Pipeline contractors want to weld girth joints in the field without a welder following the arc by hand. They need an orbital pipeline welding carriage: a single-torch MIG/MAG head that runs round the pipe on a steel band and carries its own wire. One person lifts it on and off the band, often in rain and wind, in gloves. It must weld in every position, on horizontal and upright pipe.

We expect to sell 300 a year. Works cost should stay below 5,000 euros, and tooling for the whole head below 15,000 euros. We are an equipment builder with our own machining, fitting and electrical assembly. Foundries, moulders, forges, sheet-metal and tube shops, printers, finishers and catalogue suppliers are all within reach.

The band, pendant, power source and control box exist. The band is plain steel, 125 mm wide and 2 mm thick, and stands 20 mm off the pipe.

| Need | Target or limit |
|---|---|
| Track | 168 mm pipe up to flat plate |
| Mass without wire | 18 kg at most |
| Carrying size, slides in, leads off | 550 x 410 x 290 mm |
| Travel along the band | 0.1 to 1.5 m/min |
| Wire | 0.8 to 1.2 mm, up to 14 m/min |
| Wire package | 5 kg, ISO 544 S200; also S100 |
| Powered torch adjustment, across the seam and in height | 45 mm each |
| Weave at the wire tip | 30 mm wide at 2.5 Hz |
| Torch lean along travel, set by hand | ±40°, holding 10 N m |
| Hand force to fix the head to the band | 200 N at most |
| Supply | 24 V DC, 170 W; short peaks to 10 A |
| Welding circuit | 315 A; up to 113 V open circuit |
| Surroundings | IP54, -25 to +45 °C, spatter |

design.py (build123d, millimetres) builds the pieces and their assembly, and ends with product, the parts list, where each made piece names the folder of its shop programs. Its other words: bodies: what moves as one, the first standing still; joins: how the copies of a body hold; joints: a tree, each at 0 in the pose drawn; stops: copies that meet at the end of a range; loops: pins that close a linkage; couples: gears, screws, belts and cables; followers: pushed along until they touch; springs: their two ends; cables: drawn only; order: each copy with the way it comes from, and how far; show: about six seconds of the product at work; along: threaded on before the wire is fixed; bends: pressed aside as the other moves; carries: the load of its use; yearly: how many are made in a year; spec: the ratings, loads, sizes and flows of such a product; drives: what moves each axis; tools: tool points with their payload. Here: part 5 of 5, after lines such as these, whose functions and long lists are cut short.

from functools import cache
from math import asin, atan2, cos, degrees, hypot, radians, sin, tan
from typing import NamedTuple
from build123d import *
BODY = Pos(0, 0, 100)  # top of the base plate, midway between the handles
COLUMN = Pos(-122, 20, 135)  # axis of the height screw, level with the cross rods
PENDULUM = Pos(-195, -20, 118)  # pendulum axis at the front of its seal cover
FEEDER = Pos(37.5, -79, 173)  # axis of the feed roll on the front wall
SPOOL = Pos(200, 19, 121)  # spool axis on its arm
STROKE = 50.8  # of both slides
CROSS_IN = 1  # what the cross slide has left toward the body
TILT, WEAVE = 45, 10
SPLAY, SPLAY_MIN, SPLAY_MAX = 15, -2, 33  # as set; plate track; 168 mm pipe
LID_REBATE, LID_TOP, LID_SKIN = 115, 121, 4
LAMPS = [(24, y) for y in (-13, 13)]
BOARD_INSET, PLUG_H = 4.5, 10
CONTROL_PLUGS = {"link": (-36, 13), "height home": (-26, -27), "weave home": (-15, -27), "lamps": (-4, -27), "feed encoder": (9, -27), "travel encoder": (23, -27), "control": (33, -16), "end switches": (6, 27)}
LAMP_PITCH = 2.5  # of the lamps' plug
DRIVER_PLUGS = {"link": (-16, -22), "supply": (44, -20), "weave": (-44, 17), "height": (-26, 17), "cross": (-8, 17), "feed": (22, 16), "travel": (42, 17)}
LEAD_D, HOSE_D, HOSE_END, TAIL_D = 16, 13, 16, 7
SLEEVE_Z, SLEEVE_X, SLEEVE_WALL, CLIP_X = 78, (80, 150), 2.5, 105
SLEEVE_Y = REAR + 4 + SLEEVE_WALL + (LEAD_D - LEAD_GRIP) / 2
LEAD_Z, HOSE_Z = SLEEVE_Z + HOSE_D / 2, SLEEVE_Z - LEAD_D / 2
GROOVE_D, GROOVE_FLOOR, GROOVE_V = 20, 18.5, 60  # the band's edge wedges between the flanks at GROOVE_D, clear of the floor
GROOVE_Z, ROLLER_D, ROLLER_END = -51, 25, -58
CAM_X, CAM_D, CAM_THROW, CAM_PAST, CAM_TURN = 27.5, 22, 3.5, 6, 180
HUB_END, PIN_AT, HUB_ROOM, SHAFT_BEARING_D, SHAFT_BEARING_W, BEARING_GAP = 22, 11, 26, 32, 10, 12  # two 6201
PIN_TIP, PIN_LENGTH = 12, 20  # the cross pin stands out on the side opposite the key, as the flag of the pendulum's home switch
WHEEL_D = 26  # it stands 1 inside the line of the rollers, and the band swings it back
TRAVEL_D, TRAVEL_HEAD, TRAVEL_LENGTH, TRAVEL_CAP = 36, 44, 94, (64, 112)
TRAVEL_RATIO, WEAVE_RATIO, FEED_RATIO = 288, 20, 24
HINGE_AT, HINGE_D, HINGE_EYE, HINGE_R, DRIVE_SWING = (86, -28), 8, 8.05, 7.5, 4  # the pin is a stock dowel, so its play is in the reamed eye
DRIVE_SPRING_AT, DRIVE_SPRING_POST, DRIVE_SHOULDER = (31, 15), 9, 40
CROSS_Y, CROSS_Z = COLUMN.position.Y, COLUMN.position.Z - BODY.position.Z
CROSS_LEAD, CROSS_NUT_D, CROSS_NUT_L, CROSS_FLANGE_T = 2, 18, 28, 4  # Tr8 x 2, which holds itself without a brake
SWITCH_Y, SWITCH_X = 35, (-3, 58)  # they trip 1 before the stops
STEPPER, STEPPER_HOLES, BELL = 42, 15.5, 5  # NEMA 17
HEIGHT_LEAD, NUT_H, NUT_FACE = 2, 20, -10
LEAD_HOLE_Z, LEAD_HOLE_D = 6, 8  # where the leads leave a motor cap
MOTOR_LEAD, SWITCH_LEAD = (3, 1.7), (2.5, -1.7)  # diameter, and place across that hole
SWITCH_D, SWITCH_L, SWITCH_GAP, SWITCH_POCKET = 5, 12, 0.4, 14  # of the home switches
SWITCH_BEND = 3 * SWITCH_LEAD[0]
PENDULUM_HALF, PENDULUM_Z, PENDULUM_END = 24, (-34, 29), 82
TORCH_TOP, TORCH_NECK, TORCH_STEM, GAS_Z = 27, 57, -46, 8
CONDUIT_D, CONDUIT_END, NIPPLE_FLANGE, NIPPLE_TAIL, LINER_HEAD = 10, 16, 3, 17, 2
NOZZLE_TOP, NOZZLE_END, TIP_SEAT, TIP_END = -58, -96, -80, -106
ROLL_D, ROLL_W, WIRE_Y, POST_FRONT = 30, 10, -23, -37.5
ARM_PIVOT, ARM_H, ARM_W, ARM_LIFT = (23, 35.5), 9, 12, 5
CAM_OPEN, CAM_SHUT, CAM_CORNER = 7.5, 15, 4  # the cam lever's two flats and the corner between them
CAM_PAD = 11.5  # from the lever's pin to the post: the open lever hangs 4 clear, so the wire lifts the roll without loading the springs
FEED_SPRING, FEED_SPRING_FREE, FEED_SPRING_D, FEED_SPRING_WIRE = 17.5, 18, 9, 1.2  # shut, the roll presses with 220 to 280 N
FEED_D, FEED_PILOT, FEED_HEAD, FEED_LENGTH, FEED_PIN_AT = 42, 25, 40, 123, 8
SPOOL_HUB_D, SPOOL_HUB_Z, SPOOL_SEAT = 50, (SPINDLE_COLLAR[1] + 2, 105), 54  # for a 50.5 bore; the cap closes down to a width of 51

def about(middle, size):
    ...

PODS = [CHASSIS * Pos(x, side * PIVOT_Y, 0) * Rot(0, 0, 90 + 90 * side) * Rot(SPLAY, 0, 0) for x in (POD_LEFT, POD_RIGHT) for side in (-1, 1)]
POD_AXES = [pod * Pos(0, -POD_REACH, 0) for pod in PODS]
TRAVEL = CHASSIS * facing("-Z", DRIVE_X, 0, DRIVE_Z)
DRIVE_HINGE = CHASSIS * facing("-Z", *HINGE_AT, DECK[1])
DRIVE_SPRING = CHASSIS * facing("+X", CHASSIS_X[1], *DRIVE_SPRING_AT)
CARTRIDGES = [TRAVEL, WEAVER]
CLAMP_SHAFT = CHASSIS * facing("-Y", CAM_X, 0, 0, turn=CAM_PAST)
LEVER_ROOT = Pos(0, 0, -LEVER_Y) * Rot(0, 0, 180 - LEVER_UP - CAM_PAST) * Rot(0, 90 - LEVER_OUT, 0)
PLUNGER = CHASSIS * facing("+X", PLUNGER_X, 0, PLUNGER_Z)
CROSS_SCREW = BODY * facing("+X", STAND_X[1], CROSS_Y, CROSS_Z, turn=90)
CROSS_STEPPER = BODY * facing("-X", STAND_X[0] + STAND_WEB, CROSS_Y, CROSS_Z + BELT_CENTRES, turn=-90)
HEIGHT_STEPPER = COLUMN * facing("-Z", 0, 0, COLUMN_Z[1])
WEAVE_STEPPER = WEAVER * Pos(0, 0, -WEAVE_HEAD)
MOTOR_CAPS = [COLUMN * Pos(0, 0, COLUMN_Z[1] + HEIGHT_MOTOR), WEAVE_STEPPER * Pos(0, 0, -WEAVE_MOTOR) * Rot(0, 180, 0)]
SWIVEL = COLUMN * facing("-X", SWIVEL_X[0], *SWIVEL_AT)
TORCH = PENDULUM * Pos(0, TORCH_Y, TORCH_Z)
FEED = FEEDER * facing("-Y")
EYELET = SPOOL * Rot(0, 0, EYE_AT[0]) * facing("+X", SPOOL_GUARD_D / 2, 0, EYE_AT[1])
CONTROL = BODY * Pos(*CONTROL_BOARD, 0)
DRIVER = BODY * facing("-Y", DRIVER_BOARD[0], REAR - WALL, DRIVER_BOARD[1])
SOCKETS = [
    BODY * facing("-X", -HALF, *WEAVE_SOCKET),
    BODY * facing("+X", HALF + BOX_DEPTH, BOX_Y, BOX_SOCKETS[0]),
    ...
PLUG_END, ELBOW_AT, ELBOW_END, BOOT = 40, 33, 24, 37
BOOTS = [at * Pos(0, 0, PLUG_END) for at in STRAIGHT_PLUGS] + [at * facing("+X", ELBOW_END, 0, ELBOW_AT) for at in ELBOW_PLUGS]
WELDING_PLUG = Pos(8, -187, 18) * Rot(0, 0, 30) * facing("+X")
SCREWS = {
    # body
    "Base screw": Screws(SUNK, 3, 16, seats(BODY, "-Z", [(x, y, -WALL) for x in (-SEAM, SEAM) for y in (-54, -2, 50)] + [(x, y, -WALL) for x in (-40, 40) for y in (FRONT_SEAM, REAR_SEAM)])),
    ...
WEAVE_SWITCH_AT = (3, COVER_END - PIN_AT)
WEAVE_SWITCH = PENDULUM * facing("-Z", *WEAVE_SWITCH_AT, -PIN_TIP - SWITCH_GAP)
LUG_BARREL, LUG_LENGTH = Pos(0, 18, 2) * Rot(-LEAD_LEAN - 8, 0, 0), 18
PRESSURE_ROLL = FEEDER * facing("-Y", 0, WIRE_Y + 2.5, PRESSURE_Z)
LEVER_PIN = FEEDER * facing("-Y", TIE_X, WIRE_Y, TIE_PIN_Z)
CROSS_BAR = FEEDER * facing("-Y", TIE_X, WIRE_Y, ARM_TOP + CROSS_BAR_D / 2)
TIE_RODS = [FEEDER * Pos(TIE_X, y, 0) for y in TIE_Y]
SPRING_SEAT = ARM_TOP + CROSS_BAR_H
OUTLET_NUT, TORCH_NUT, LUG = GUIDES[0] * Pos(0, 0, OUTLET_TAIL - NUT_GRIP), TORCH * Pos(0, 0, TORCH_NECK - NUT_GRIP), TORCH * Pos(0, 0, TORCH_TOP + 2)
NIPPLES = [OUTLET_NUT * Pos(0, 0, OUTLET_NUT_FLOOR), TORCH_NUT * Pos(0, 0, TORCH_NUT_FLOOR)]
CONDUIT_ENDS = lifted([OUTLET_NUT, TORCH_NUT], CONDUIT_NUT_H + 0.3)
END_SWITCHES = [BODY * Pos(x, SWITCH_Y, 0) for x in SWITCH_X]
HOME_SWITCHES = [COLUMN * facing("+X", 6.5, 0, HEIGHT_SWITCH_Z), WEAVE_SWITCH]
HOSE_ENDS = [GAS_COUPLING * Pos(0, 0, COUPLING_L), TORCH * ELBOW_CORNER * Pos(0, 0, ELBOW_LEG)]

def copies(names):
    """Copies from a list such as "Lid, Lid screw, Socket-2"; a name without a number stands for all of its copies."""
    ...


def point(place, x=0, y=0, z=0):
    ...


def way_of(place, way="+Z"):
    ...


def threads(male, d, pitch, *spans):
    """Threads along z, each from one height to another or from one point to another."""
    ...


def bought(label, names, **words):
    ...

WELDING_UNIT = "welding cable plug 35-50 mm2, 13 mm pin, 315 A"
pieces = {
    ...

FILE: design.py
    **bought("steel coil wire liner 4 x 1.8 with nipple", "Liner", finish="steel", material="steel"),
    **bought("gas elbow M8x1 with nut for 6 mm hose", "Gas elbow", finish="brass", material="brass", threads=threads(True, 8, 1, ([-12.5, 0, GAS_Z], [-7.5, 0, GAS_Z]))),
    **bought("angled cable lug 50 mm2, M12", "Cable lug", finish="copper", material="copper"),
    **bought(WELDING_UNIT, "Welding pin", finish="brass", material="brass", grams=110),
    **bought(WELDING_UNIT, "Welding sleeve", finish="#33353d rubber", material="rubber EPDM", grams=55),
    **bought("gas quick coupling with tail for 6 mm hose", "Gas coupling", finish="brass", material="brass", grams=85),
    **bought("flanged two-hole cable grommet for an 8 mm hole, leads 3 and 2.5", "Cable bush", finish="black rubber", material="rubber EPDM"),
    **bought("gas hose 6 x 13", "Hose end", finish="#37373b rubber", material="rubber EPDM"),
    **bought("ear clamp 13.3 x 6", "Ear clamp", finish="stainless steel", material="stainless steel"),
    **bought("silicone fire sleeve 23 x 70", "Hose sleeve", finish="#c8352a rubber", material="silicone"),
    **bought("stainless P-clip 28 x 12", "Sleeve clip", finish="stainless steel", material="stainless steel"),
}

POD_HOUSINGS = copies("Guarded pod housing-1, Guarded pod housing-2, Pod housing-1, Pod housing-2")
PLUGS = copies("Straight plug-1, Straight plug-2, Elbow plug-1, Elbow plug-2, Elbow plug-3, Elbow plug-4")
SOCKET_NAMES = [f"Socket-{k}" for k in range(1, 7)] + ["Control socket-1", "Supply socket-1"]
POD_BARS = ["Clamp bar-1", "Clamp bar-1", "Drive bar-1", "Drive bar-1"]


def pair(name, k):
    return f"{name}-{2 * k - 1}, {name}-{2 * k}"


def cartridge_shaft(k):
    return f"Output shaft-{k}, Drive pin-{k}, {pair('Shaft bearing inner', k)}, Inner spacer-{k}, Seal sleeve-{k}, Key-{k}, End washer-{k + 4}, Shaft screw-{k}"


bodies = {
    "frame": copies("Chassis"),
    "clamp lever": copies("Clamp shaft, Eccentric, Eccentric pin, Clamp stop arm, Clamp lever, Lever screw, Ball knob"),
    "clamp slide": copies("Clamp ram, Plunger, Disc springs, Plunger washer, Plunger nut, Clamp shim, Clamp bar, Bar screw, Pivot screw, Pivot washer, Pivot nut"),
    **{f"pod {k}": copies(f"{POD_HOUSINGS[k - 1]}, Pod cap-{k}, {pair('Pod bearing outer', k)}, Pod outer spacer-{k}, Lock washer-{k}, Lock screw-{k}" + (f", Pod guard-{k}, Guard screw-{k}" if k < 3 else "")) for k in (1, 2, 3, 4)},
    **{f"roller {k}": copies(f"Roller-{k}, {pair('Pod bearing inner', k)}, Pod inner spacer-{k}, End washer-{k}, Roller screw-{k}") for k in (1, 2, 3, 4)},
    "drive unit": copies("Drive housing, Motor flange, Motor flange screw, Drive cover, Drive cover screw, Lip seal-1, Outer spacer-1, Travel gearhead, Travel gearhead screw, Travel motor, Travel cap, Travel cap ring, Travel cap screw, "
                         f"{pair('Shaft bearing outer', 1)}, Socket-6, Socket nut-6, Elbow plug-4, Boot-6"),
    "travel wheel": copies(f"Drive wheel, Travel output, {cartridge_shaft(1)}"),
    "travel rotor": copies("Travel rotor"),
    "cross screw": copies("Cross screw, Screw bearing inner, Pulley spacer, Screw pulley, Pulley screw-1, Pulley nut"),
    "cross rotor": copies("Cross rotor, Motor pulley, Pulley screw-2"),
    "column": copies("Height column, Guide rod, Cross yoke, Yoke screw, Cross nut, Cross nut screw, Crosshead, Crosshead screw, Rod clamp screw, Rail, Rail screw, Height motor, Height bell, Height motor screw, Foot bearing outer, "
                     f"Foot cap, Channel lip, Cap gasket-1, Height cap, {pair('Motor cap screw', 1)}, Cable bush-1, Lead cover-1, {pair('Lead cover screw', 1)}, Home switch-1, Switch nut-1, Socket-4, Socket nut-4, Elbow plug-2, Boot-4"),
    "height screw": copies("Height screw, Foot bearing inner"),
    "carriage": copies("Carriage plate, Rail block, Cover strip, Block screw, Cheek, Cheek screw, Strip screw, Front post, Rear post, Carriage screw, Post screw, Nut arm, Nut screw, Height nut, Inner shield, Inner shield screw, Tilt pin, Swivel washer, Swivel bolt"),
    "pendulum unit": copies("Pendulum housing, Swivel plate, Swivel plate screw, Swivel blanking screw, Weave cover, Weave cover screw, Weave stop pin, Lip seal-2, Outer spacer-2, Weave gearhead, Weave gearhead screw, Weave motor, Weave bell, Weave cap, Cap gasket-2, "
                            f"{pair('Shaft bearing outer', 2)}, {pair('Motor cap screw', 2)}, Cable bush-2, Lead cover-2, {pair('Lead cover screw', 2)}, Home switch-2, Switch nut-2, Outer shield, Outer shield screw, Socket-5, Socket nut-5, Elbow plug-3, Boot-5"),
    "weave rotor": copies("Weave rotor"),
    "torch": copies(f"Torch arm, Weave output, {cartridge_shaft(2)}, Clamp cap, Knuckle pin, Clamping lever, Torch body, Torch insulator, Nozzle sleeve, Gas nozzle, Gas diffuser, Spatter guard, Contact tip, Liner, Gas elbow, "
                    "Lug washer-1, Lug washer-2, Cable lug, Lug nut, Torch nut, Conduit nipple-2, Conduit end-2, Hose end-2, Ear clamp-2"),
    "feed roll": copies("Feed roll, Feed output, Feed arbor, Feed pin, Feed key, Roll hub, Roll key, Roll insulator, Roll bearing inner, Roll washer, Roll nut"),
    "feed rotor": copies("Feed rotor"),
    "pressure arm": copies("Pressure arm, Roll pin, Pressure roll inner"),
    "cross bar": copies("Cross bar"),
    "pressure roll": copies("Pressure roll outer"),
    "tie rods": copies("Lever pin, Tie rod, Tie washer, Tie nut, Feed spring"),
    "cam lever": copies("Cam lever"),
    "spool hub": copies("Spool hub, Spool bush-1, Spool bush-2, Spool pin, Spool cap"),
}


def hinge(name, on, place, moves=None, way="+Z", **words):
    return {"name": name, "type": "hinge", "on": on, "moves": moves or name, "at": point(place), "axis": way_of(place, way), **words}


def slide(name, on, moves, place, way, span, **words):
    return {"name": name, "type": "slide", "on": on, "moves": moves, "at": point(place), "axis": way_of(place, way), "range": list(span), **words}


CAM_SHIFT = CAM_THROW * cos(radians(CAM_PAST))
CAM_PEAK = hypot(CAM_SHUT - CAM_CORNER, CAM_OPEN - CAM_CORNER) + CAM_CORNER
joints = [
    hinge("drive swing", "frame", DRIVE_HINGE, "drive unit", range=[0, DRIVE_SWING]),
    hinge("travel", "drive unit", TRAVEL * Pos(0, 0, HUB_END), "travel wheel"),
    hinge("travel rotor", "drive unit", TRAVEL * Pos(0, 0, -TRAVEL_HEAD)),
    slide("cross", "frame", "column", COLUMN, "+X", (CROSS_IN - STROKE, CROSS_IN)),
    hinge("cross screw", "frame", CROSS_SCREW),
    hinge("cross rotor", "frame", CROSS_STEPPER, way="-Z"),
    slide("height", "column", "carriage", COLUMN, "+Z", about(0, STROKE)),
    hinge("height screw", "column", HEIGHT_STEPPER, way="-Z"),
    hinge("tilt", "carriage", SWIVEL, "pendulum unit", "-Z", range=[-TILT, TILT], holds_by=["Swivel washer-1", "Swivel plate-1"], after={"height": 14}),
    hinge("pendulum", "pendulum unit", PENDULUM, "torch", "+Y", range=[-WEAVE, WEAVE]),
    hinge("weave rotor", "pendulum unit", WEAVE_STEPPER, way="-Z"),
    hinge("wire feed", "frame", FEED, "feed roll"),
    hinge("feed rotor", "frame", FEED * Pos(0, 0, -FEED_HEAD)),
    hinge("pressure arm", "frame", FEEDER * Pos(ARM_PIVOT[0], WIRE_Y, ARM_PIVOT[1]), way="+Y", range=[0, ARM_LIFT]),
    hinge("pressure roll", "pressure arm", PRESSURE_ROLL),
    slide("tie rods", "frame", "tie rods", LEVER_PIN, "+Y", (CAM_PAD - CAM_PEAK, CAM_PAD - CAM_OPEN)),
    slide("cross bar", "tie rods", "cross bar", CROSS_BAR, "+Y", (0, CAM_SHUT - CAM_OPEN)),
    hinge("cam lever", "tie rods", LEVER_PIN, range=[0, 105], holds_by=["Cam lever-1", "Outlet post-1"]),
    hinge("spool", "frame", SPOOL * Pos(0, 0, SPOOL_HUB_Z[0]), "spool hub", holds_by=["Brake disc-1", "Spool hub-1"]),
    hinge("band clamp", "frame", CLAMP_SHAFT, "clamp lever", "-Z", range=[0, CAM_TURN], holds_by=["Eccentric-1", "Plunger-1"]),
    slide("clamp slide", "frame", "clamp slide", PLUNGER, "+Z", (-2 * CAM_SHIFT, CAM_THROW - CAM_SHIFT)),
    *[hinge(f"pod {k}", "clamp slide" if k < 3 else "frame", PODS[k - 1], way="+X", range=[SPLAY_MIN - SPLAY, SPLAY_MAX - SPLAY], holds_by=[f"Lock washer-{k}", POD_BARS[k - 1]], lifted=True) for k in (1, 2, 3, 4)],
    *[hinge(f"roller {k}", f"pod {k}", POD_AXES[k - 1]) for k in (1, 2, 3, 4)],
]

stops = [
    {"joint": "drive swing", "at": 0, "between": ["Drive housing-1", "Chassis-1"]},
    {"joint": "drive swing", "at": DRIVE_SWING, "between": ["Drive housing-1", "Drive bar-1"]},
    {"joint": "cross", "at": CROSS_IN, "between": ["Crosshead-1", "Guide barrel-1"]},
    {"joint": "cross", "at": CROSS_IN - STROKE, "between": ["Cross yoke-1", "Guide barrel-1"]},
    {"joint": "height", "at": STROKE / 2, "between": ["Height nut-1", "Height motor-1"]},
    {"joint": "height", "at": -STROKE / 2, "between": ["Height nut-1", "Height column-1"]},
    *[{"joint": "tilt", "at": at, "between": ["Swivel plate-1", "Tilt pin-1"]} for at in (-TILT, TILT)],
    {"joint": "band clamp", "at": 0, "between": ["Clamp stop arm-1", "Clamp stop pin-1"]},
    {"joint": "band clamp", "at": CAM_TURN, "between": ["Clamp stop arm-1", "Clamp stop pin-2"]},
    {"joint": "cross bar", "at": 0, "between": ["Cross bar-1", "Tie rod-1"]},
    {"joint": "pressure arm", "at": 0, "between": ["Pressure roll outer-1", "Feed roll-1"]},
    {"joint": "pressure arm", "at": ARM_LIFT, "between": ["Pressure arm-1", "Inlet post-1"]},
    *[{"joint": f"pod {k}", "at": splay - SPLAY, "between": [f"Lock screw-{k}", POD_BARS[k - 1]]} for k in (1, 2, 3, 4) for splay in (SPLAY_MIN, SPLAY_MAX)],
]

couples = [
    {"follows": "travel rotor", "drive": "travel", "ratio": TRAVEL_RATIO, "between": ["Travel rotor-1", "Travel output-1"], "unit": True},
    {"follows": "cross screw", "drive": "cross", "ratio": -360 / CROSS_LEAD, "between": ["Cross screw-1", "Cross nut-1"], "unit": True},
    {"follows": "cross rotor", "drive": "cross screw", "between": ["Motor pulley-1", "Screw pulley-1"], "belt": "Belt-1"},
    {"follows": "height screw", "drive": "height", "ratio": -360 / HEIGHT_LEAD, "between": ["Height screw-1", "Height nut-1"], "unit": True},
    {"follows": "weave rotor", "drive": "pendulum", "ratio": WEAVE_RATIO, "between": ["Weave rotor-1", "Weave output-1"], "unit": True},
    {"follows": "feed rotor", "drive": "wire feed", "ratio": FEED_RATIO, "between": ["Feed rotor-1", "Feed output-1"], "unit": True},
    {"follows": "pressure roll", "drive": "wire feed", "between": ["Pressure roll outer-1", "Feed roll-1"], "friction": True},  # in use the wire lies between them and turns it
]

joins = [
    *[[a, b, "press"] for a, b in [
        ("Eccentric pin-1", "Clamp shaft-1"), ("Clamp stop arm-1", "Clamp shaft-1"), ("Clamp stop pin-1", "Chassis-1"), ("Clamp stop pin-2", "Chassis-1"),
        ("Drive pin-1", "Output shaft-1"), ("Drive pin-2", "Output shaft-2"), ("Feed pin-1", "Feed arbor-1"), ("Lip seal-1", "Drive cover-1"), ("Lip seal-2", "Weave cover-1"),
        ("Guide barrel-1", "Left wall-1"), ("Guide barrel-2", "Left wall-1"), ("Wiper-1", "Guide barrel-1"), ("Wiper-2", "Guide barrel-2"),
        ("Foot bearing outer-1", "Height column-1"), ("Foot bearing inner-1", "Height screw-1"), ("Tilt pin-1", "Carriage plate-1"), ("Weave stop pin-1", "Weave cover-1"), ("Weave stop pin-2", "Weave cover-1"),
        ("Knuckle pin-1", "Torch arm-1"), ("Arm pin-1", "Inlet post-1"), ("Roll pin-1", "Pressure arm-1"), ("Pressure roll inner-1", "Roll pin-1"),
        ("Roll bearing inner-1", "Feed arbor-1"), ("Hinge pin-1", "Chassis-1"), ("Wall dowel-1", "Base plate-1"), ("Wall dowel-2", "Base plate-1"),
        ("Spool bush-1", "Spool hub-1"), ("Spool bush-2", "Spool hub-1"), ("Spool pin-1", "Spool hub-1"), ("Foot cap-1", "Height column-1"),
        ("Cable bush-1", "Height cap-1"), ("Cable bush-2", "Weave cap-1")]],
    *[[plug, f"Socket-{k + 1}", "snap"] for k, plug in enumerate(PLUGS)],
    *[[f"Guide rod-{k}", "Crosshead-1", "clamp"] for k in (1, 2)],
    ["Torch insulator-1", "Clamp cap-1", "clamp"],
    ["Hose sleeve-1", "Sleeve clip-1", "clamp"],
    ["Eyelet-1", "Spool guard-1", "glue"],
    ["Heat pad-1", "Rear wall-1", "glue"],
    *[[f"Slide pad-{k}", on, "glue"] for k, on in ((1, "Chassis-1"), (2, "Chassis-1"), (3, "Keeper plate-1"))],
    *[[lip, "Height column-1", "glue"] for lip in copies("Channel lip")],
    *[[f"Hose end-{k}", f"Ear clamp-{k}", "clamp"] for k in (1, 2)],
    ["Hose end-1", "Gas coupling-1", "press"],
    ["Hose end-2", "Gas elbow-1", "press"],
]


# ---------------------------------------------------------------- order of assembly
def put(names, way=None, travel=60, place=Pos(), **words):
    """One step. Groups are named with @."""
    step = {"put": [names] if names[0] == "@" else copies(names), **words}
    return step | {"from": way_of(place, way), "travel": travel} if way else step


def drive_in(name, *numbers):
    """Steps for a set of screws, or for those numbered: one for each way that they come from."""
    _, _, length, places = SCREWS[name]
    ways = {}
    for k in numbers or range(1, len(places) + 1):
        ways.setdefault(tuple(way_of(places[k - 1])), []).append(f"{name}-{k}")
    return [{"put": names, "from": list(way), "travel": length + 8} for way, names in ways.items()]


def group(name, *steps):
    return {"group": name, "steps": list(steps)}


def bearing(name, k):
    return f"{name} outer-{k}, {name} inner-{k}"


def pod_group(k):
    axis = POD_AXES[k - 1]
    steps = [put(POD_HOUSINGS[k - 1])]
    steps += [put(names, "+Z", 60, axis) for names in (bearing("Pod bearing", 2 * k - 1), f"Pod outer spacer-{k}", f"Pod inner spacer-{k}", bearing("Pod bearing", 2 * k))]
    steps += [put(f"Roller-{k}", "-Z", 50, axis), put(f"End washer-{k}", "+Z", 20, axis), *drive_in("Roller screw", k), put(f"Pod cap-{k}", "+Z", 20, axis)]
    return group(f"pod {k}", *steps, *([put(f"Pod guard-{k}", "-X", 25), *drive_in("Guard screw", k)] if k < 3 else []))


def cartridge_steps(k, cover, drive):
    """Bearings, seal cover and geared shaft go into the housing of the travel drive (1) or the pendulum (2)."""
    axis = CARTRIDGES[k - 1]
    return [*[put(names, "+Z", 35, axis) for names in (bearing("Shaft bearing", 2 * k - 1), f"Outer spacer-{k}", f"Inner spacer-{k}", bearing("Shaft bearing", 2 * k), cover)],
            *drive_in(f"{cover} screw"), put(f"Lip seal-{k}", "+Z", 15, axis), put(drive, "-Z", 110, axis), put(f"Seal sleeve-{k}", "+Z", 30, axis), put(f"Key-{k}", "+X", 30, axis)]


def motor_cap_steps(k, cap, socket):
    """The socket goes into its cap on the bench, before its leads are soldered."""
    at = MOTOR_CAPS[k - 1]
    return [group(cap.lower(), put(cap), *screw_socket(socket)), put(f"Cap gasket-{k}", "+Z", 10, at), put(f"@{cap.lower()}", "+Z", 20, at), *drive_in("Motor cap screw", 2 * k - 1, 2 * k),
            put(f"Cable bush-{k}", "+X", 10, at), put(f"Lead cover-{k}", "+X", 20, at), *drive_in("Lead cover screw", 2 * k - 1, 2 * k)]


def screw_socket(*numbers):
    return [put(name, "+Z", 20, SOCKETS[k - 1]) for k in numbers for name in (SOCKET_NAMES[k - 1], f"Socket nut-{k}")]


order = [
    # chassis and band clamp
    put("Chassis"), put("Deck lip", "+Z", 10), *drive_in("Lip screw"), put("Slide pad-1, Slide pad-2", "-Z", 35), put("Clamp stop pin", "+Y", 20), put("Clamp flange", "-Y", 20), *drive_in("Clamp flange screw"),
    put("Eccentric", "-Z", 40), put("Clamp shaft", "-Y", 170), put("Eccentric pin", "-Y", 35, CLAMP_SHAFT), put("Clamp stop arm", "-Y", 40, CLAMP_SHAFT),
    group("plunger", put("Plunger"), put("Disc springs", "+X", 35)),
    group("ram", put("Clamp ram"), put("@plunger", path=[[-18, 0, 0], [0, 0, -40]]), put("Plunger washer", "+X", 15), put("Plunger nut", "+X", 15)),
    group("keeper", put("Keeper plate"), put("Slide pad-3", "+Z", 10)),
    put("@ram", "-Z", 40), put("@keeper", "-Z", 10), *drive_in("Keeper screw"),
    put("Clamp lever", "+Z", 25, CLAMP_SHAFT * LEVER_ROOT), *drive_in("Lever screw"), put("Ball knob", "+Z", 20, CLAMP_SHAFT * LEVER_ROOT),
    # travel drive
    group("travel gearmotor", put("Travel gearhead, Travel motor, Travel rotor, Travel output"), put("Motor flange", "-Z", 25), *drive_in("Travel gearhead screw"), put("Output shaft-1", "-Z", 25), put("Drive pin-1", "+X", 30)),
    group("travel cap", put("Travel cap"), *screw_socket(6)),
    group("travel drive", put("Drive housing"), *cartridge_steps(1, "Drive cover", "@travel gearmotor"), *drive_in("Motor flange screw"), put("Drive wheel", "-Z", 25), put("End washer-5", "-Z", 10), *drive_in("Shaft screw", 1),
          put("Travel cap ring", "+Z", 10), put("@travel cap", "+Z", 40), *drive_in("Travel cap screw")),
    put("Pivot stud", "+X", 30), put("@travel drive", "+X", 40), put("Hinge pin", "+Z", 55), put("Drive springs", "+X", 40), put("Drive spring screw", "+X", 55),
    # pods
    *[pod_group(k) for k in (1, 2, 3, 4)],
    put("@pod 3", "+X", 50), put("@pod 4", "+X", 50), put("Drive bar", "+X", 40), put("Stud washer", "+X", 20), put("Stud nut", "+X", 20),
    *[put(shim, "-X", 10) for shim in copies("Clamp shim")], put("Clamp bar", "-X", 20), *drive_in("Bar screw"), put("@pod 1", "-Y", 60), put("@pod 2", "+Y", 60), put("Pivot screw", "-X", 35), put("Pivot washer", "+X", 14), put("Pivot nut", "+X", 14),
    put("Lock washer-1, Lock washer-2", "-X", 10), put("Lock washer-3, Lock washer-4", "+X", 10), *drive_in("Lock screw"),
    # body with the cross slide
    group("cross screw", put("Cross screw, Cross nut"), put("Cross yoke", "-X", 130), *drive_in("Cross nut screw")),
    group("cross drive", put("Cross stand"), put(bearing("Screw bearing", 1), "+X", 20), put(bearing("Screw bearing", 2), "+X", 20), put("Bearing retainer", "+X", 10), *drive_in("Retainer screw"),
          put("@cross screw", "+X", 45), put("Pulley spacer", "-X", 30), put("Screw pulley", "-X", 25), put("Pulley nut", "-X", 10), *drive_in("Pulley screw", 1),
          put("Cross motor, Cross bell, Cross rotor", "+X", 40), *drive_in("Cross motor screw"), put("Motor pulley", "-X", 25), *drive_in("Pulley screw", 2),
          put("Belt", in_place="wound")),  # it is slipped over the pulleys with the motor at the foot of its slots
    group("right wall", put("Right wall"), put("Spool post", "+X", 20), *drive_in("Spool post screw"), put("Box gasket", "+X", 10), put("Socket box", "+X", 20), *drive_in("Socket box screw"), *drive_in("Box blanking screw"), *screw_socket(2, 7, 8)),
    group("rear wall", put("Rear wall"), put("Heat pad", "-Y", 10), put("Driver board", "-Y", 20), *drive_in("Driver board screw"), put("Hose plate", "+Y", 10), *drive_in("Hose plate screw")),
    group("cross slide", put("Left wall"), put("Guide barrel", "-X", 90), put("Wiper", "-X", 10), *screw_socket(1), put("@cross drive", "+X", 60), put("Guide rod", "-X", 160), *drive_in("Yoke screw")),
    group("body", put("Base plate"), put("Wall dowel", "+Z", 15), put("Control board", "+Z", 20), *drive_in("Control board screw"), put("End switch", "+Z", 20), *drive_in("End switch screw"),
          put("@cross slide", "+Z", 40), *drive_in("Base screw", 1, 2, 3), *drive_in("Stand screw"),
          put("Front wall", "-Y", 20), put("@rear wall", "+Y", 40), *drive_in("Left wall screw"), put("@right wall", "+X", 20), *drive_in("Right wall screw"), *drive_in("Base screw", *range(4, 11))),

    put("@body", "+Z", 160), *drive_in("Body screw"), *screw_socket(3), put("Elbow plug-1, Boot-3", path=[[0, -15, 0], [0, 0, 130]]),
    # feeder
    *[group(nut.lower(), put(nut), put(f"Conduit nipple-{k + 1}", "-Z", 35, NIPPLES[k]), put(f"Conduit end-{k + 1}", "+Z", 20, NIPPLES[k])) for k, nut in enumerate(("Outlet nut", "Torch nut"))],
    group("outlet post", put("Outlet post"), put("Guide plate-1", "-X", 10), put("Outlet guide", "-X", 50), put("Guide nut-1", "+X", 25), *drive_in("Guide screw", 1), put("@outlet nut", "-X", 20)),
    group("inlet post", put("Inlet post"), put("Inlet guide", "-X", 40), put("Guide plate-2", "+X", 25), put("Guide nut-2", "+X", 25), *drive_in("Guide screw", 2)),
    group("pressure arm", put("Pressure arm"), put("Pressure roll outer, Pressure roll inner", "-Z", 20), put("Roll pin", "-Y", 20)),
    group("cam lever", put("Cam lever"), put("Lever pin", "-Y", 30)),
    group("feed arbor", put("Feed arbor"), put("Roll bearing outer, Roll bearing inner", "-Y", 35)),
    group("feed motor", put("Feed gearhead, Feed motor, Feed rotor, Feed output"), put("Feeder insulator", "-Y", 25), put("@feed arbor", "-Y", 20), put("Feed pin", "+X", 30), put("Roll housing", "-Y", 45), *drive_in("Feed motor screw")),
    group("feeder", put("Feeder base"), put("@feed motor", "+Y", 50), put("Feed key", "+X", 20), put("Roll hub", "-Y", 30), put("Roll key", "-X", 20), put("Feed roll", "-Y", 30), put("Roll insulator", "-Y", 20), put("Roll washer", "-Y", 20), put("Roll nut", "-Y", 20),
          put("@outlet post", "-X", 40), *drive_in("Outlet post screw"), put("@inlet post", "+X", 40), *drive_in("Inlet post screw")),
    put("Feeder ring", "-Y", 10), put("@feeder", "-Y", 140), put("Feeder bush", "-Y", 12), put("Feeder washer", "-Y", 10), *drive_in("Feeder screw"), put("@pressure arm", "+Z", 40), put("Arm pin", "-Y", 35),
    put("@cam lever", "-Y", 40), put("Tie rod", "+Z", 100), put("Cross bar", "+Z", 40), put("Feed spring", "+Z", 35), put("Tie washer", "+Z", 15), put("Tie nut", "+Z", 15),
    # height slide
    group("carriage plate", put("Carriage plate"), put("Tilt pin", "-X", 15), put("Front post", "+X", 10), *drive_in("Post screw"), put("Inner shield", "+X", 10), *drive_in("Inner shield screw")),
    group("height slide", put("Height column"), put("Rail-1", "-Y", 20), put("Rail-2", "+Y", 20), *drive_in("Rail screw"), put("Rail block", "-Z", 90),
          put("Height motor, Height bell, Height screw, Height nut", "+Z", 95), *drive_in("Height motor screw"), put("Foot bearing outer, Foot bearing inner", "-Z", 40), put("Foot cap", "-Z", 10), put("Home switch-1", "+X", 25), put("Switch nut-1", "+X", 10),
          put("Crosshead", "+X", 15), *drive_in("Crosshead screw"), put("Cover strip-1", "-Y", 30), put("Cover strip-2", "+Y", 30), *drive_in("Block screw"),
          put("Cheek-1", "-Y", 30), put("Cheek-2", "+Y", 30), *drive_in("Cheek screw"), *drive_in("Strip screw"),
          *[put(lip, "-X", 10) for lip in copies("Channel lip")], put("Nut arm", "-X", 25), put("Rear post", "-X", 15), put("@carriage plate", "-X", 25), *drive_in("Carriage screw"), *drive_in("Nut screw"), *motor_cap_steps(1, "Height cap", 4)),
    put("@height slide", "-X", 30), *drive_in("Rod clamp screw"),
    # pendulum unit and torch
    group("weave gearmotor", put("Weave gearhead, Weave motor, Weave bell, Weave rotor, Weave output"), put("Output shaft-2", "-Y", 25), put("Drive pin-2", "+Z", 30)),
    group("pendulum unit", put("Pendulum housing"), *cartridge_steps(2, "Weave cover", "@weave gearmotor"), *drive_in("Weave gearhead screw"), put("Weave stop pin", "-Y", 15), put("Home switch-2", "-Z", 30), put("Switch nut-2", "-Z", 15),
          put("Torch arm", "-Y", 30), put("End washer-6", "+Z", 25), *drive_in("Shaft screw", 2), *motor_cap_steps(2, "Weave cap", 5),
          put("Outer shield", "-Z", 70), *drive_in("Outer shield screw"), put("Swivel plate", "+X", 10), *drive_in("Swivel plate screw"), *drive_in("Swivel blanking screw")),
    put("@pendulum unit", "-X", 25), put("Swivel washer", "+Z", 45), *drive_in("Swivel bolt"),
    group("torch", put("Torch body"), put("Torch insulator", "-Z", 55), put("Gas diffuser", "-Z", 45), put("Spatter guard", "-Z", 45), put("Nozzle sleeve", "-Z", 65), put("Contact tip", "-Z", 15), put("Gas nozzle", "-Z", 60), put("Gas elbow", "-X", 15),
          put("Lug washer-1", "+Z", 40), put("Cable lug", "+Z", 40), put("Lug washer-2", "+Z", 40), put("Lug nut", "+Z", 40), put("Liner", "+Z", 140), put("@torch nut", "+Z", 20)),
    put("@torch", "-Y", 50), put("Clamp cap", "-Y", 30), put("Knuckle pin", "-Z", 25), put("Clamping lever", "-Y", 35),
    # lid, handles, spool holder and leads
    group("lid", put("Lid"), put("Lamp", "+Z", 15)),
    put("Lid gasket", "+Z", 60), put("@lid", "+Z", 60), *drive_in("Lid screw"),
    group("handles", put("Handle bracket-1"), put("Handle bar", "+X", 15), *drive_in("Left handle screw"), put("Handle bracket-2", "+X", 15), *drive_in("Right handle screw")),
    put("@handles", "+Z", 50), *drive_in("Bracket screw"),
    group("spool hub", put("Spool hub"), put("Spool bush-1", "-Z", 20), put("Spool bush-2", "+Z", 45), put("Spool pin", "+Z", 15)),
    group("spool guard", put("Spool guard"), put("Eyelet", "+Z", 10, EYELET)),
    put("Spool arm", "+X", 20), *drive_in("Spool arm screw"), put("Spool pedestal", "+Z", 20), put("@spool guard", "+Z", 90), put("Spindle insulator-2", "+Z", 80), put("Spool spindle", "+Z", 130),
    *[put(name, "-Z", 15) for name in ("Spindle insulator-1", "Spindle washer", "Spindle nut")],
    put("Brake disc-2", "+Z", 85), put("@spool hub", "+Z", 85),
    *[put(name, "+Z", 45) for name in ("Brake disc-1", "Brake washer", "Brake spring", "Spring washer", "Brake nut", "Spool cap")],
    put("Sleeve clip", "+Y", 20), *drive_in("Clip screw"), put("Clip nut", "-Y", 12), put("Hose sleeve", "+X", 80),
    *[put(f"{plug}, Boot-{k + 1}", "+Z", 20, SOCKETS[k]) for k, plug in enumerate(PLUGS) if k != 2],
    put("Welding pin, Welding sleeve", "-Y", 40), put("Gas coupling", "-Y", 30),
    *[put(f"{name}-{k + 1}", "+Z", 20, at) for k, at in enumerate(HOSE_ENDS) for name in ("Hose end", "Ear clamp")],
]


# ---------------------------------------------------------------- cables
def end_at(body, place, z=0, way="+Z"):
    return [body, point(place, z=z), way_of(place, way)]


def cable(d, finish, *through):
    """A cable through ends from end_at() and (body, x, y, z) points, which take their direction from their neighbours."""
    spots = [Vector(*(p[1] if isinstance(p, list) else p[1:])) for p in through]
    heading = lambda k: ((spots[min(k + 1, len(spots) - 1)] - spots[k]).normalized() if k + 1 < len(spots) else Vector()) + ((spots[k] - spots[k - 1]).normalized() if k else Vector())
    return {"d": d, "finish": finish, "through": [p if isinstance(p, list) else [p[0], list(p[1:]), [round(v, 3) for v in heading(k).normalized()]] for k, p in enumerate(through)]}


def in_sleeve(z):
    return [["frame", point(BODY, x, SLEEVE_Y, z), [1, 0, 0]] for x in SLEEVE_X]


def at_plug(board_place, plugs, name):
    return end_at(F, board_place * Pos(*plugs[name], 0), PLUG_H, "-Z")


def to_control(name, pin=0):
    return at_plug(CONTROL * Pos(pin, 0, 0), CONTROL_PLUGS, name)


def to_driver(name):
    return at_plug(DRIVER, DRIVER_PLUGS, name)


def behind_socket(k, body="frame", x=0, y=0):
    return end_at(body, SOCKETS[k - 1] * Pos(x, y, 0), -12, "-Z")


def cap_lead(k, body, lead, finish, *rest):
    """From a motor cap's socket through its grommet and down the lead cover."""
    at, (d, y) = MOTOR_CAPS[k - 1], lead
    return cable(d, finish, behind_socket(3 + k, body), *[[body, point(at, x, y, LEAD_HOLE_Z), way_of(at, "+X")] for x in (15, 21)], [body, point(at, 29, y, -2), way_of(at, "-Z")], *rest)


F, C, P, D = "frame", "column", "pendulum unit", "drive unit"
LEAD, JUMPER, POWER, SIGNAL = "#37373b rubber", "#465466 rubber", "#b03028 plastic", "#8a8c90 plastic"

# Electrics. The control box at the welding power source is not drawn; its two cables plug into the supply and the control socket, whose keys take no other plug.
#   24 V motor rail, 10 A fuse, 8 A at the motors' peak: control box > stop button on the pendant > supply socket (one pole out, two back) > driver board J1. The stop button opens this rail, and the brake drops.
#   24 V logic rail, 1 A fuse: control box > supply socket > driver board J1, where a converter makes 5 V (0.5 A) > link cable (24 V and 5 V) > control board, where a regulator makes 3.3 V.
#   Travel motor (1.2 A, 1.9 A peak): H-bridge U1 > driver J6 > socket 2 > grey jumper > socket 6. Its brake (0.2 A): switch Q1 (1.2 A), same cables. Its encoder: same jumper > control J3.
#   Feed motor (2.5 A, 3.5 A peak): H-bridge U2 (0.2 ohm, 1.3 W) > driver J7. Its encoder > control J4.
#   Cross stepper (1.5 A): driver U6 > driver J3. Its two end switches > control J5.
#   Height stepper (1.2 A): driver U5 > driver J4 > socket 3 > jumper > socket 4. Its home switch: same jumper > control J6.
#   Weave stepper (1.5 A): driver U4 > driver J5 > socket 1 > jumper > socket 5. Its home switch: same jumper > control J7.
#   The five drivers lose 4 W in all, through vias and the heat pad into the rear wall.
#   Tilt sensor (place round the pipe): on the control board. Lamps > control J8. RS-485 and the stop button's second contact: control socket > control J2.
#   On the control board only plugs of one pin-out are alike: home switches JST PH 3, encoders PH 4, control PH 5, end switches PH 6, lamps XH 3.
#   The feed motor and its encoder are parted from the live wire by the roll's hub and housing, and from the body by the feeder's insulator.
#   Welding current, 315 A: welding plug > 50 mm2 lead > cable lug > torch body > diffuser > contact tip; it returns by the power source's own clamp on the pipe.
cables = [
    # wire conduit, welding lead and gas hose
    cable(CONDUIT_D, "#e8ecf2 plastic", end_at("torch", CONDUIT_ENDS[1], CONDUIT_END), ("torch", -197, -86, 240), (F, -186, -95, 272), (F, -157, -103, 282), (F, -126, -111, 267), (F, -99, -111, 233), (F, -76, -106, 200), end_at(F, CONDUIT_ENDS[0], CONDUIT_END, "-Z")),
    cable(LEAD_D, LEAD, end_at("torch", LUG * LUG_BARREL, 6), end_at("torch", LUG * LUG_BARREL, LUG_LENGTH), (P, -201, -16, 189), (C, -207, 25, 218), (C, -197, 75, 236), (C, -156, 124, 234), (F, -87, 145, 214), (F, 0, 134, 198), *in_sleeve(LEAD_Z),
          (F, 215, 100, 160), (F, 252, 32, 114), (F, 255, -5, 81), (F, 230, -50, 42), (F, 174, -93, 19), end_at(F, WELDING_PLUG, 116, "-Z")),
    cable(HOSE_D, LEAD, end_at("torch", HOSE_ENDS[1], HOSE_END), (P, -223, -15, 196), (C, -225, 23, 214), (C, -211, 73, 220), (C, -169, 121, 218), (F, -85, 148, 196), (F, 0, 136, 181),
          *in_sleeve(HOSE_Z), (F, 210, 100, 140), (F, 240, 29, 96), (F, 240, -10, 61), (F, 215, -47, 25), (F, 160, -84, 7), (F, 83, -120, 7), (F, 20, -140, 8), end_at(F, HOSE_ENDS[0], HOSE_END, "-Z")),
    # jumpers to the weave, height and travel motors
    cable(6.5, JUMPER, end_at(F, BOOTS[0], BOOT), (F, -178, -58, 171), (P, -205, -60, 172), (P, -238, -50, 174), (P, -254, -24, 189), (P, -250, 8, 203), (P, -222, 42, 197), end_at(P, BOOTS[4], BOOT, "-Z")),
    cable(6.5, JUMPER, end_at(F, BOOTS[2], BOOT), (F, -106, -95, 152), (F, -107, -75, 178), (F, -97, -43, 187), (C, -92, -3, 183), (C, -95, 62, 176), (C, -121, 88, 180), (C, -149, 100, 204), (C, -170, 101, 229), end_at(C, BOOTS[3], BOOT, "-Z")),
    cable(7, "#b9b9be rubber", end_at(D, BOOTS[5], BOOT), (F, 119, -124, 227), (F, 146, -157, 211), (F, 184, -157, 193), (F, 207, -128, 181), (F, 213, -78, 180), end_at(F, BOOTS[1], BOOT, "-Z")),
    # harness to the driver board
    cable(5, POWER, behind_socket(8), (F, 76, -55, 129), (F, 63, -44, 146), (F, 62, -15, 155), (F, 58, 30, 156), (F, 46, 62, 158), to_driver("supply")),
    cable(4, POWER, behind_socket(2, y=2), (F, 74, -56, 185), (F, 62, -49, 191), (F, 56, -20, 203), (F, 48, 50, 202), to_driver("travel")),
    cable(4, POWER, end_at(F, FEED * Pos(0, 6, 0), -FEED_LENGTH, "-Z"), (F, 30, 62, 186), to_driver("feed")),
    cable(4, POWER, [F, [-6, CROSS_Y + STEPPER / 2, 181], [0, 1, 0]], (F, -7, 61, 188), to_driver("cross")),
    cable(4, POWER, behind_socket(3, x=2), (F, -30, -52, 134), (F, -36, -46, 172), (F, -31, -24, 206), (F, -28, 10, 209), (F, -27, 48, 207), to_driver("height")),
    cable(4, POWER, behind_socket(1, y=2), (F, -52, -50, 180), (F, -51, -20, 202), (F, -50, 48, 203), to_driver("weave")),
    cable(5, SIGNAL, end_at(F, CONTROL * Pos(*CONTROL_PLUGS["link"], 0), PLUG_H), (F, -16, -8, 134), (F, -16, 12, 153), (F, -16, 50, 154), to_driver("link")),
    # harness to the control board
    cable(3.5, SIGNAL, behind_socket(7), (F, 76, -55, 152), (F, 58, -46, 134), to_control("control")),
    cable(3, SIGNAL, behind_socket(2, y=-2), (F, 76, -58, 178), (F, 63, -60, 156), (F, 48, -54, 130), to_control("travel encoder")),
    cable(3, SIGNAL, end_at(F, FEED * Pos(-12, -4, 0), -FEED_LENGTH, "-Z"), (F, 17, 56, 169), (F, 9, 44, 169), (F, 9, 0, 166), (F, 19, -43, 143), to_control("feed encoder")),
    cable(2.5, SIGNAL, behind_socket(3, x=-2), (F, -19, -56, 126), (F, -10, -51, 123), to_control("height home")),
    cable(2.5, SIGNAL, behind_socket(1, y=-2), (F, -42, -59, 162), (F, -6, -56, 137), to_control("weave home")),
    *[cable(1.2, finish, end_at(F, BODY * Pos(x + side, y, LID_TOP), -9, "-Z"), (F, 15 + side, y - 12, 198), (F, 11 + side + y / 8, -42, 170), (F, 14 + pin, -49, 135), to_control("lamps", pin))
      for k, (x, y) in enumerate(LAMPS) for side, pin, finish in ((-1.3, (k - 1) * LAMP_PITCH, POWER), (1.3, LAMP_PITCH, SIGNAL))],
    *[cable(3, SIGNAL, end_at(F, at * Pos(0, -21, 5), way="-Y"), (F, (2 * x + 24) / 3, 6, 113), (F, (x + 72) / 4, 4, 119), to_control("end switches")) for x, at in zip(SWITCH_X, END_SWITCHES)],
    # leads under the motor caps
    cable(3, POWER, behind_socket(6, D), end_at(D, TRAVEL, -TRAVEL_LENGTH)),
    *[cap_lead(k, body, MOTOR_LEAD, POWER, end_at(body, MOTOR_CAPS[k - 1] * Pos(STEPPER / 2, MOTOR_LEAD[1], -12), way="-X")) for k, body in ((1, C), (2, P))],
    cap_lead(1, C, SWITCH_LEAD, SIGNAL, end_at(C, MOTOR_CAPS[0] * Pos(28, SWITCH_LEAD[1], 0), -26, "-Z"), end_at(C, HOME_SWITCHES[0], SWITCH_L, "-Z")),
    cap_lead(2, P, SWITCH_LEAD, SIGNAL, end_at(P, MOTOR_CAPS[1] * Pos(28, SWITCH_LEAD[1], 0), -26, "-Z"),
             *[[P, point(PENDULUM, WEAVE_SWITCH_AT[0], y, -PIN_TIP - SWITCH_GAP - SWITCH_L - SWITCH_BEND), [0, -1, 0]] for y in (PENDULUM_END + 5, WEAVE_SWITCH_AT[1] + SWITCH_BEND)],
             end_at(P, WEAVE_SWITCH, SWITCH_L, "-Z")),
]


def welding(k):
    rolled = round(60 * k * WHEEL_D / GROOVE_D, 1)
    return {"travel": 60 * k, "wire feed": 360 * k, "spool": -90 * k, **{f"roller {n}": -rolled if n > 2 else rolled for n in (1, 2, 3, 4)}}


product = {
    "name": "Orbital pipeline welding carriage",
    "yearly": 300,
    "pieces": pieces,
    "bodies": bodies,
    "joins": joins,
    "joints": joints,
    "stops": stops,
    "couples": couples,
    # The slide follows the eccentric until the rollers meet the band; from there the disc springs take the rest of the throw
    "loops": [{"between": ["clamp slide", "clamp lever"], "type": "slot", "at": point(CLAMP_SHAFT, CAM_THROW), "axis": [0, 1, 0], "along": [0, 0, 1]}],
    "followers": [{"joint": "tie rods", "between": ["Cam lever-1", "Outlet post-1"], "toward": 1}, {"joint": "cross bar", "between": ["Cross bar-1", "Pressure arm-1"], "toward": -1}],
    "bends": [[lip, arm] for lip in copies("Channel lip") for arm in copies("Nut arm, Nut screw")],
    "springs": [
        *[{"copy": f"Feed spring-{k + 1}", "from": ["cross bar", point(at, z=SPRING_SEAT)], "to": ["tie rods", point(at, z=SPRING_SEAT + FEED_SPRING)]} for k, at in enumerate(TIE_RODS)],
        {"copy": "Drive springs-1", "from": ["frame", point(DRIVE_SPRING, z=DRIVE_SHOULDER)], "to": ["drive unit", point(DRIVE_SPRING, z=DRIVE_SPRING_POST)]},
    ],
    "drives": [
        {"joint": "travel", "by": ["Travel motor-1", "Travel rotor-1"], "rated": 7, "peak": 11, "speed": 125, "brake": True},
        {"joint": "cross", "by": ["Cross motor-1", "Cross rotor-1"], "rated": 200, "peak": 400, "speed": 24, "brake": False},
        {"joint": "height", "by": ["Height motor-1", "Height screw-1"], "rated": 150, "peak": 230, "speed": 25, "brake": False},
        {"joint": "pendulum", "by": ["Weave motor-1", "Weave rotor-1"], "rated": 4, "peak": 7, "speed": 190, "brake": False},
        {"joint": "wire feed", "by": ["Feed motor-1", "Feed rotor-1"], "rated": 2.2, "peak": 3.2, "speed": 1020, "brake": False},
    ],
    "tools": [{"on": "Contact tip-1", "at": point(TORCH, z=TIP_END), "payload_kg": 1}, {"on": "Spool hub-1", "at": point(SPOOL, z=70), "payload_kg": 5}],
    "carries": [{"on": ["Spool hub-1"], "newtons": 55}],
    "cables": cables,
    "order": order,
    "show": [
        {"move": {"height": 25, "cross": -45, "cam lever": 90}, "seconds": 1.9},
        {"move": {"height": 0, "cross": -25, "tilt": -8}, "seconds": 1},
        *[{"move": {**welding(k), "pendulum": WEAVE * (-1) ** k}, "seconds": 0.5} for k in (1, 2, 3, 4)],
        *[{"move": {**welding(k), "pendulum": 0, "cross": -25 + 5 * (-1) ** k}, "seconds": 0.5} for k in (5, 6, 7)],
        {"move": {"height": 20, "cross": 0, "tilt": 0}, "seconds": 1.3},
    ],
    "spec": {
        "grams": 15800,
        "volts": 24,
        "watts": 170,
        "ip": 54,
        "loads": [{"joint": "band clamp", "newtons": 200}, {"joint": "tilt", "newton_metres": 10},
                  *[{"on": f"Roller-{k}", "newtons": 900, "way": [way, 0, 0], "at": point(POD_AXES[k - 1], z=GROOVE_Z)} for k, way in ((1, -1), (3, 1))]],  # half the band clamp's force
        "flows": [{"of": "argon and CO2", "bar": 0.3, "in": point(HOSE_ENDS[1], z=HOSE_END - 4), "out": point(TORCH, 6, 0, NOZZLE_END + 2), "bore": 1}],
    },
}
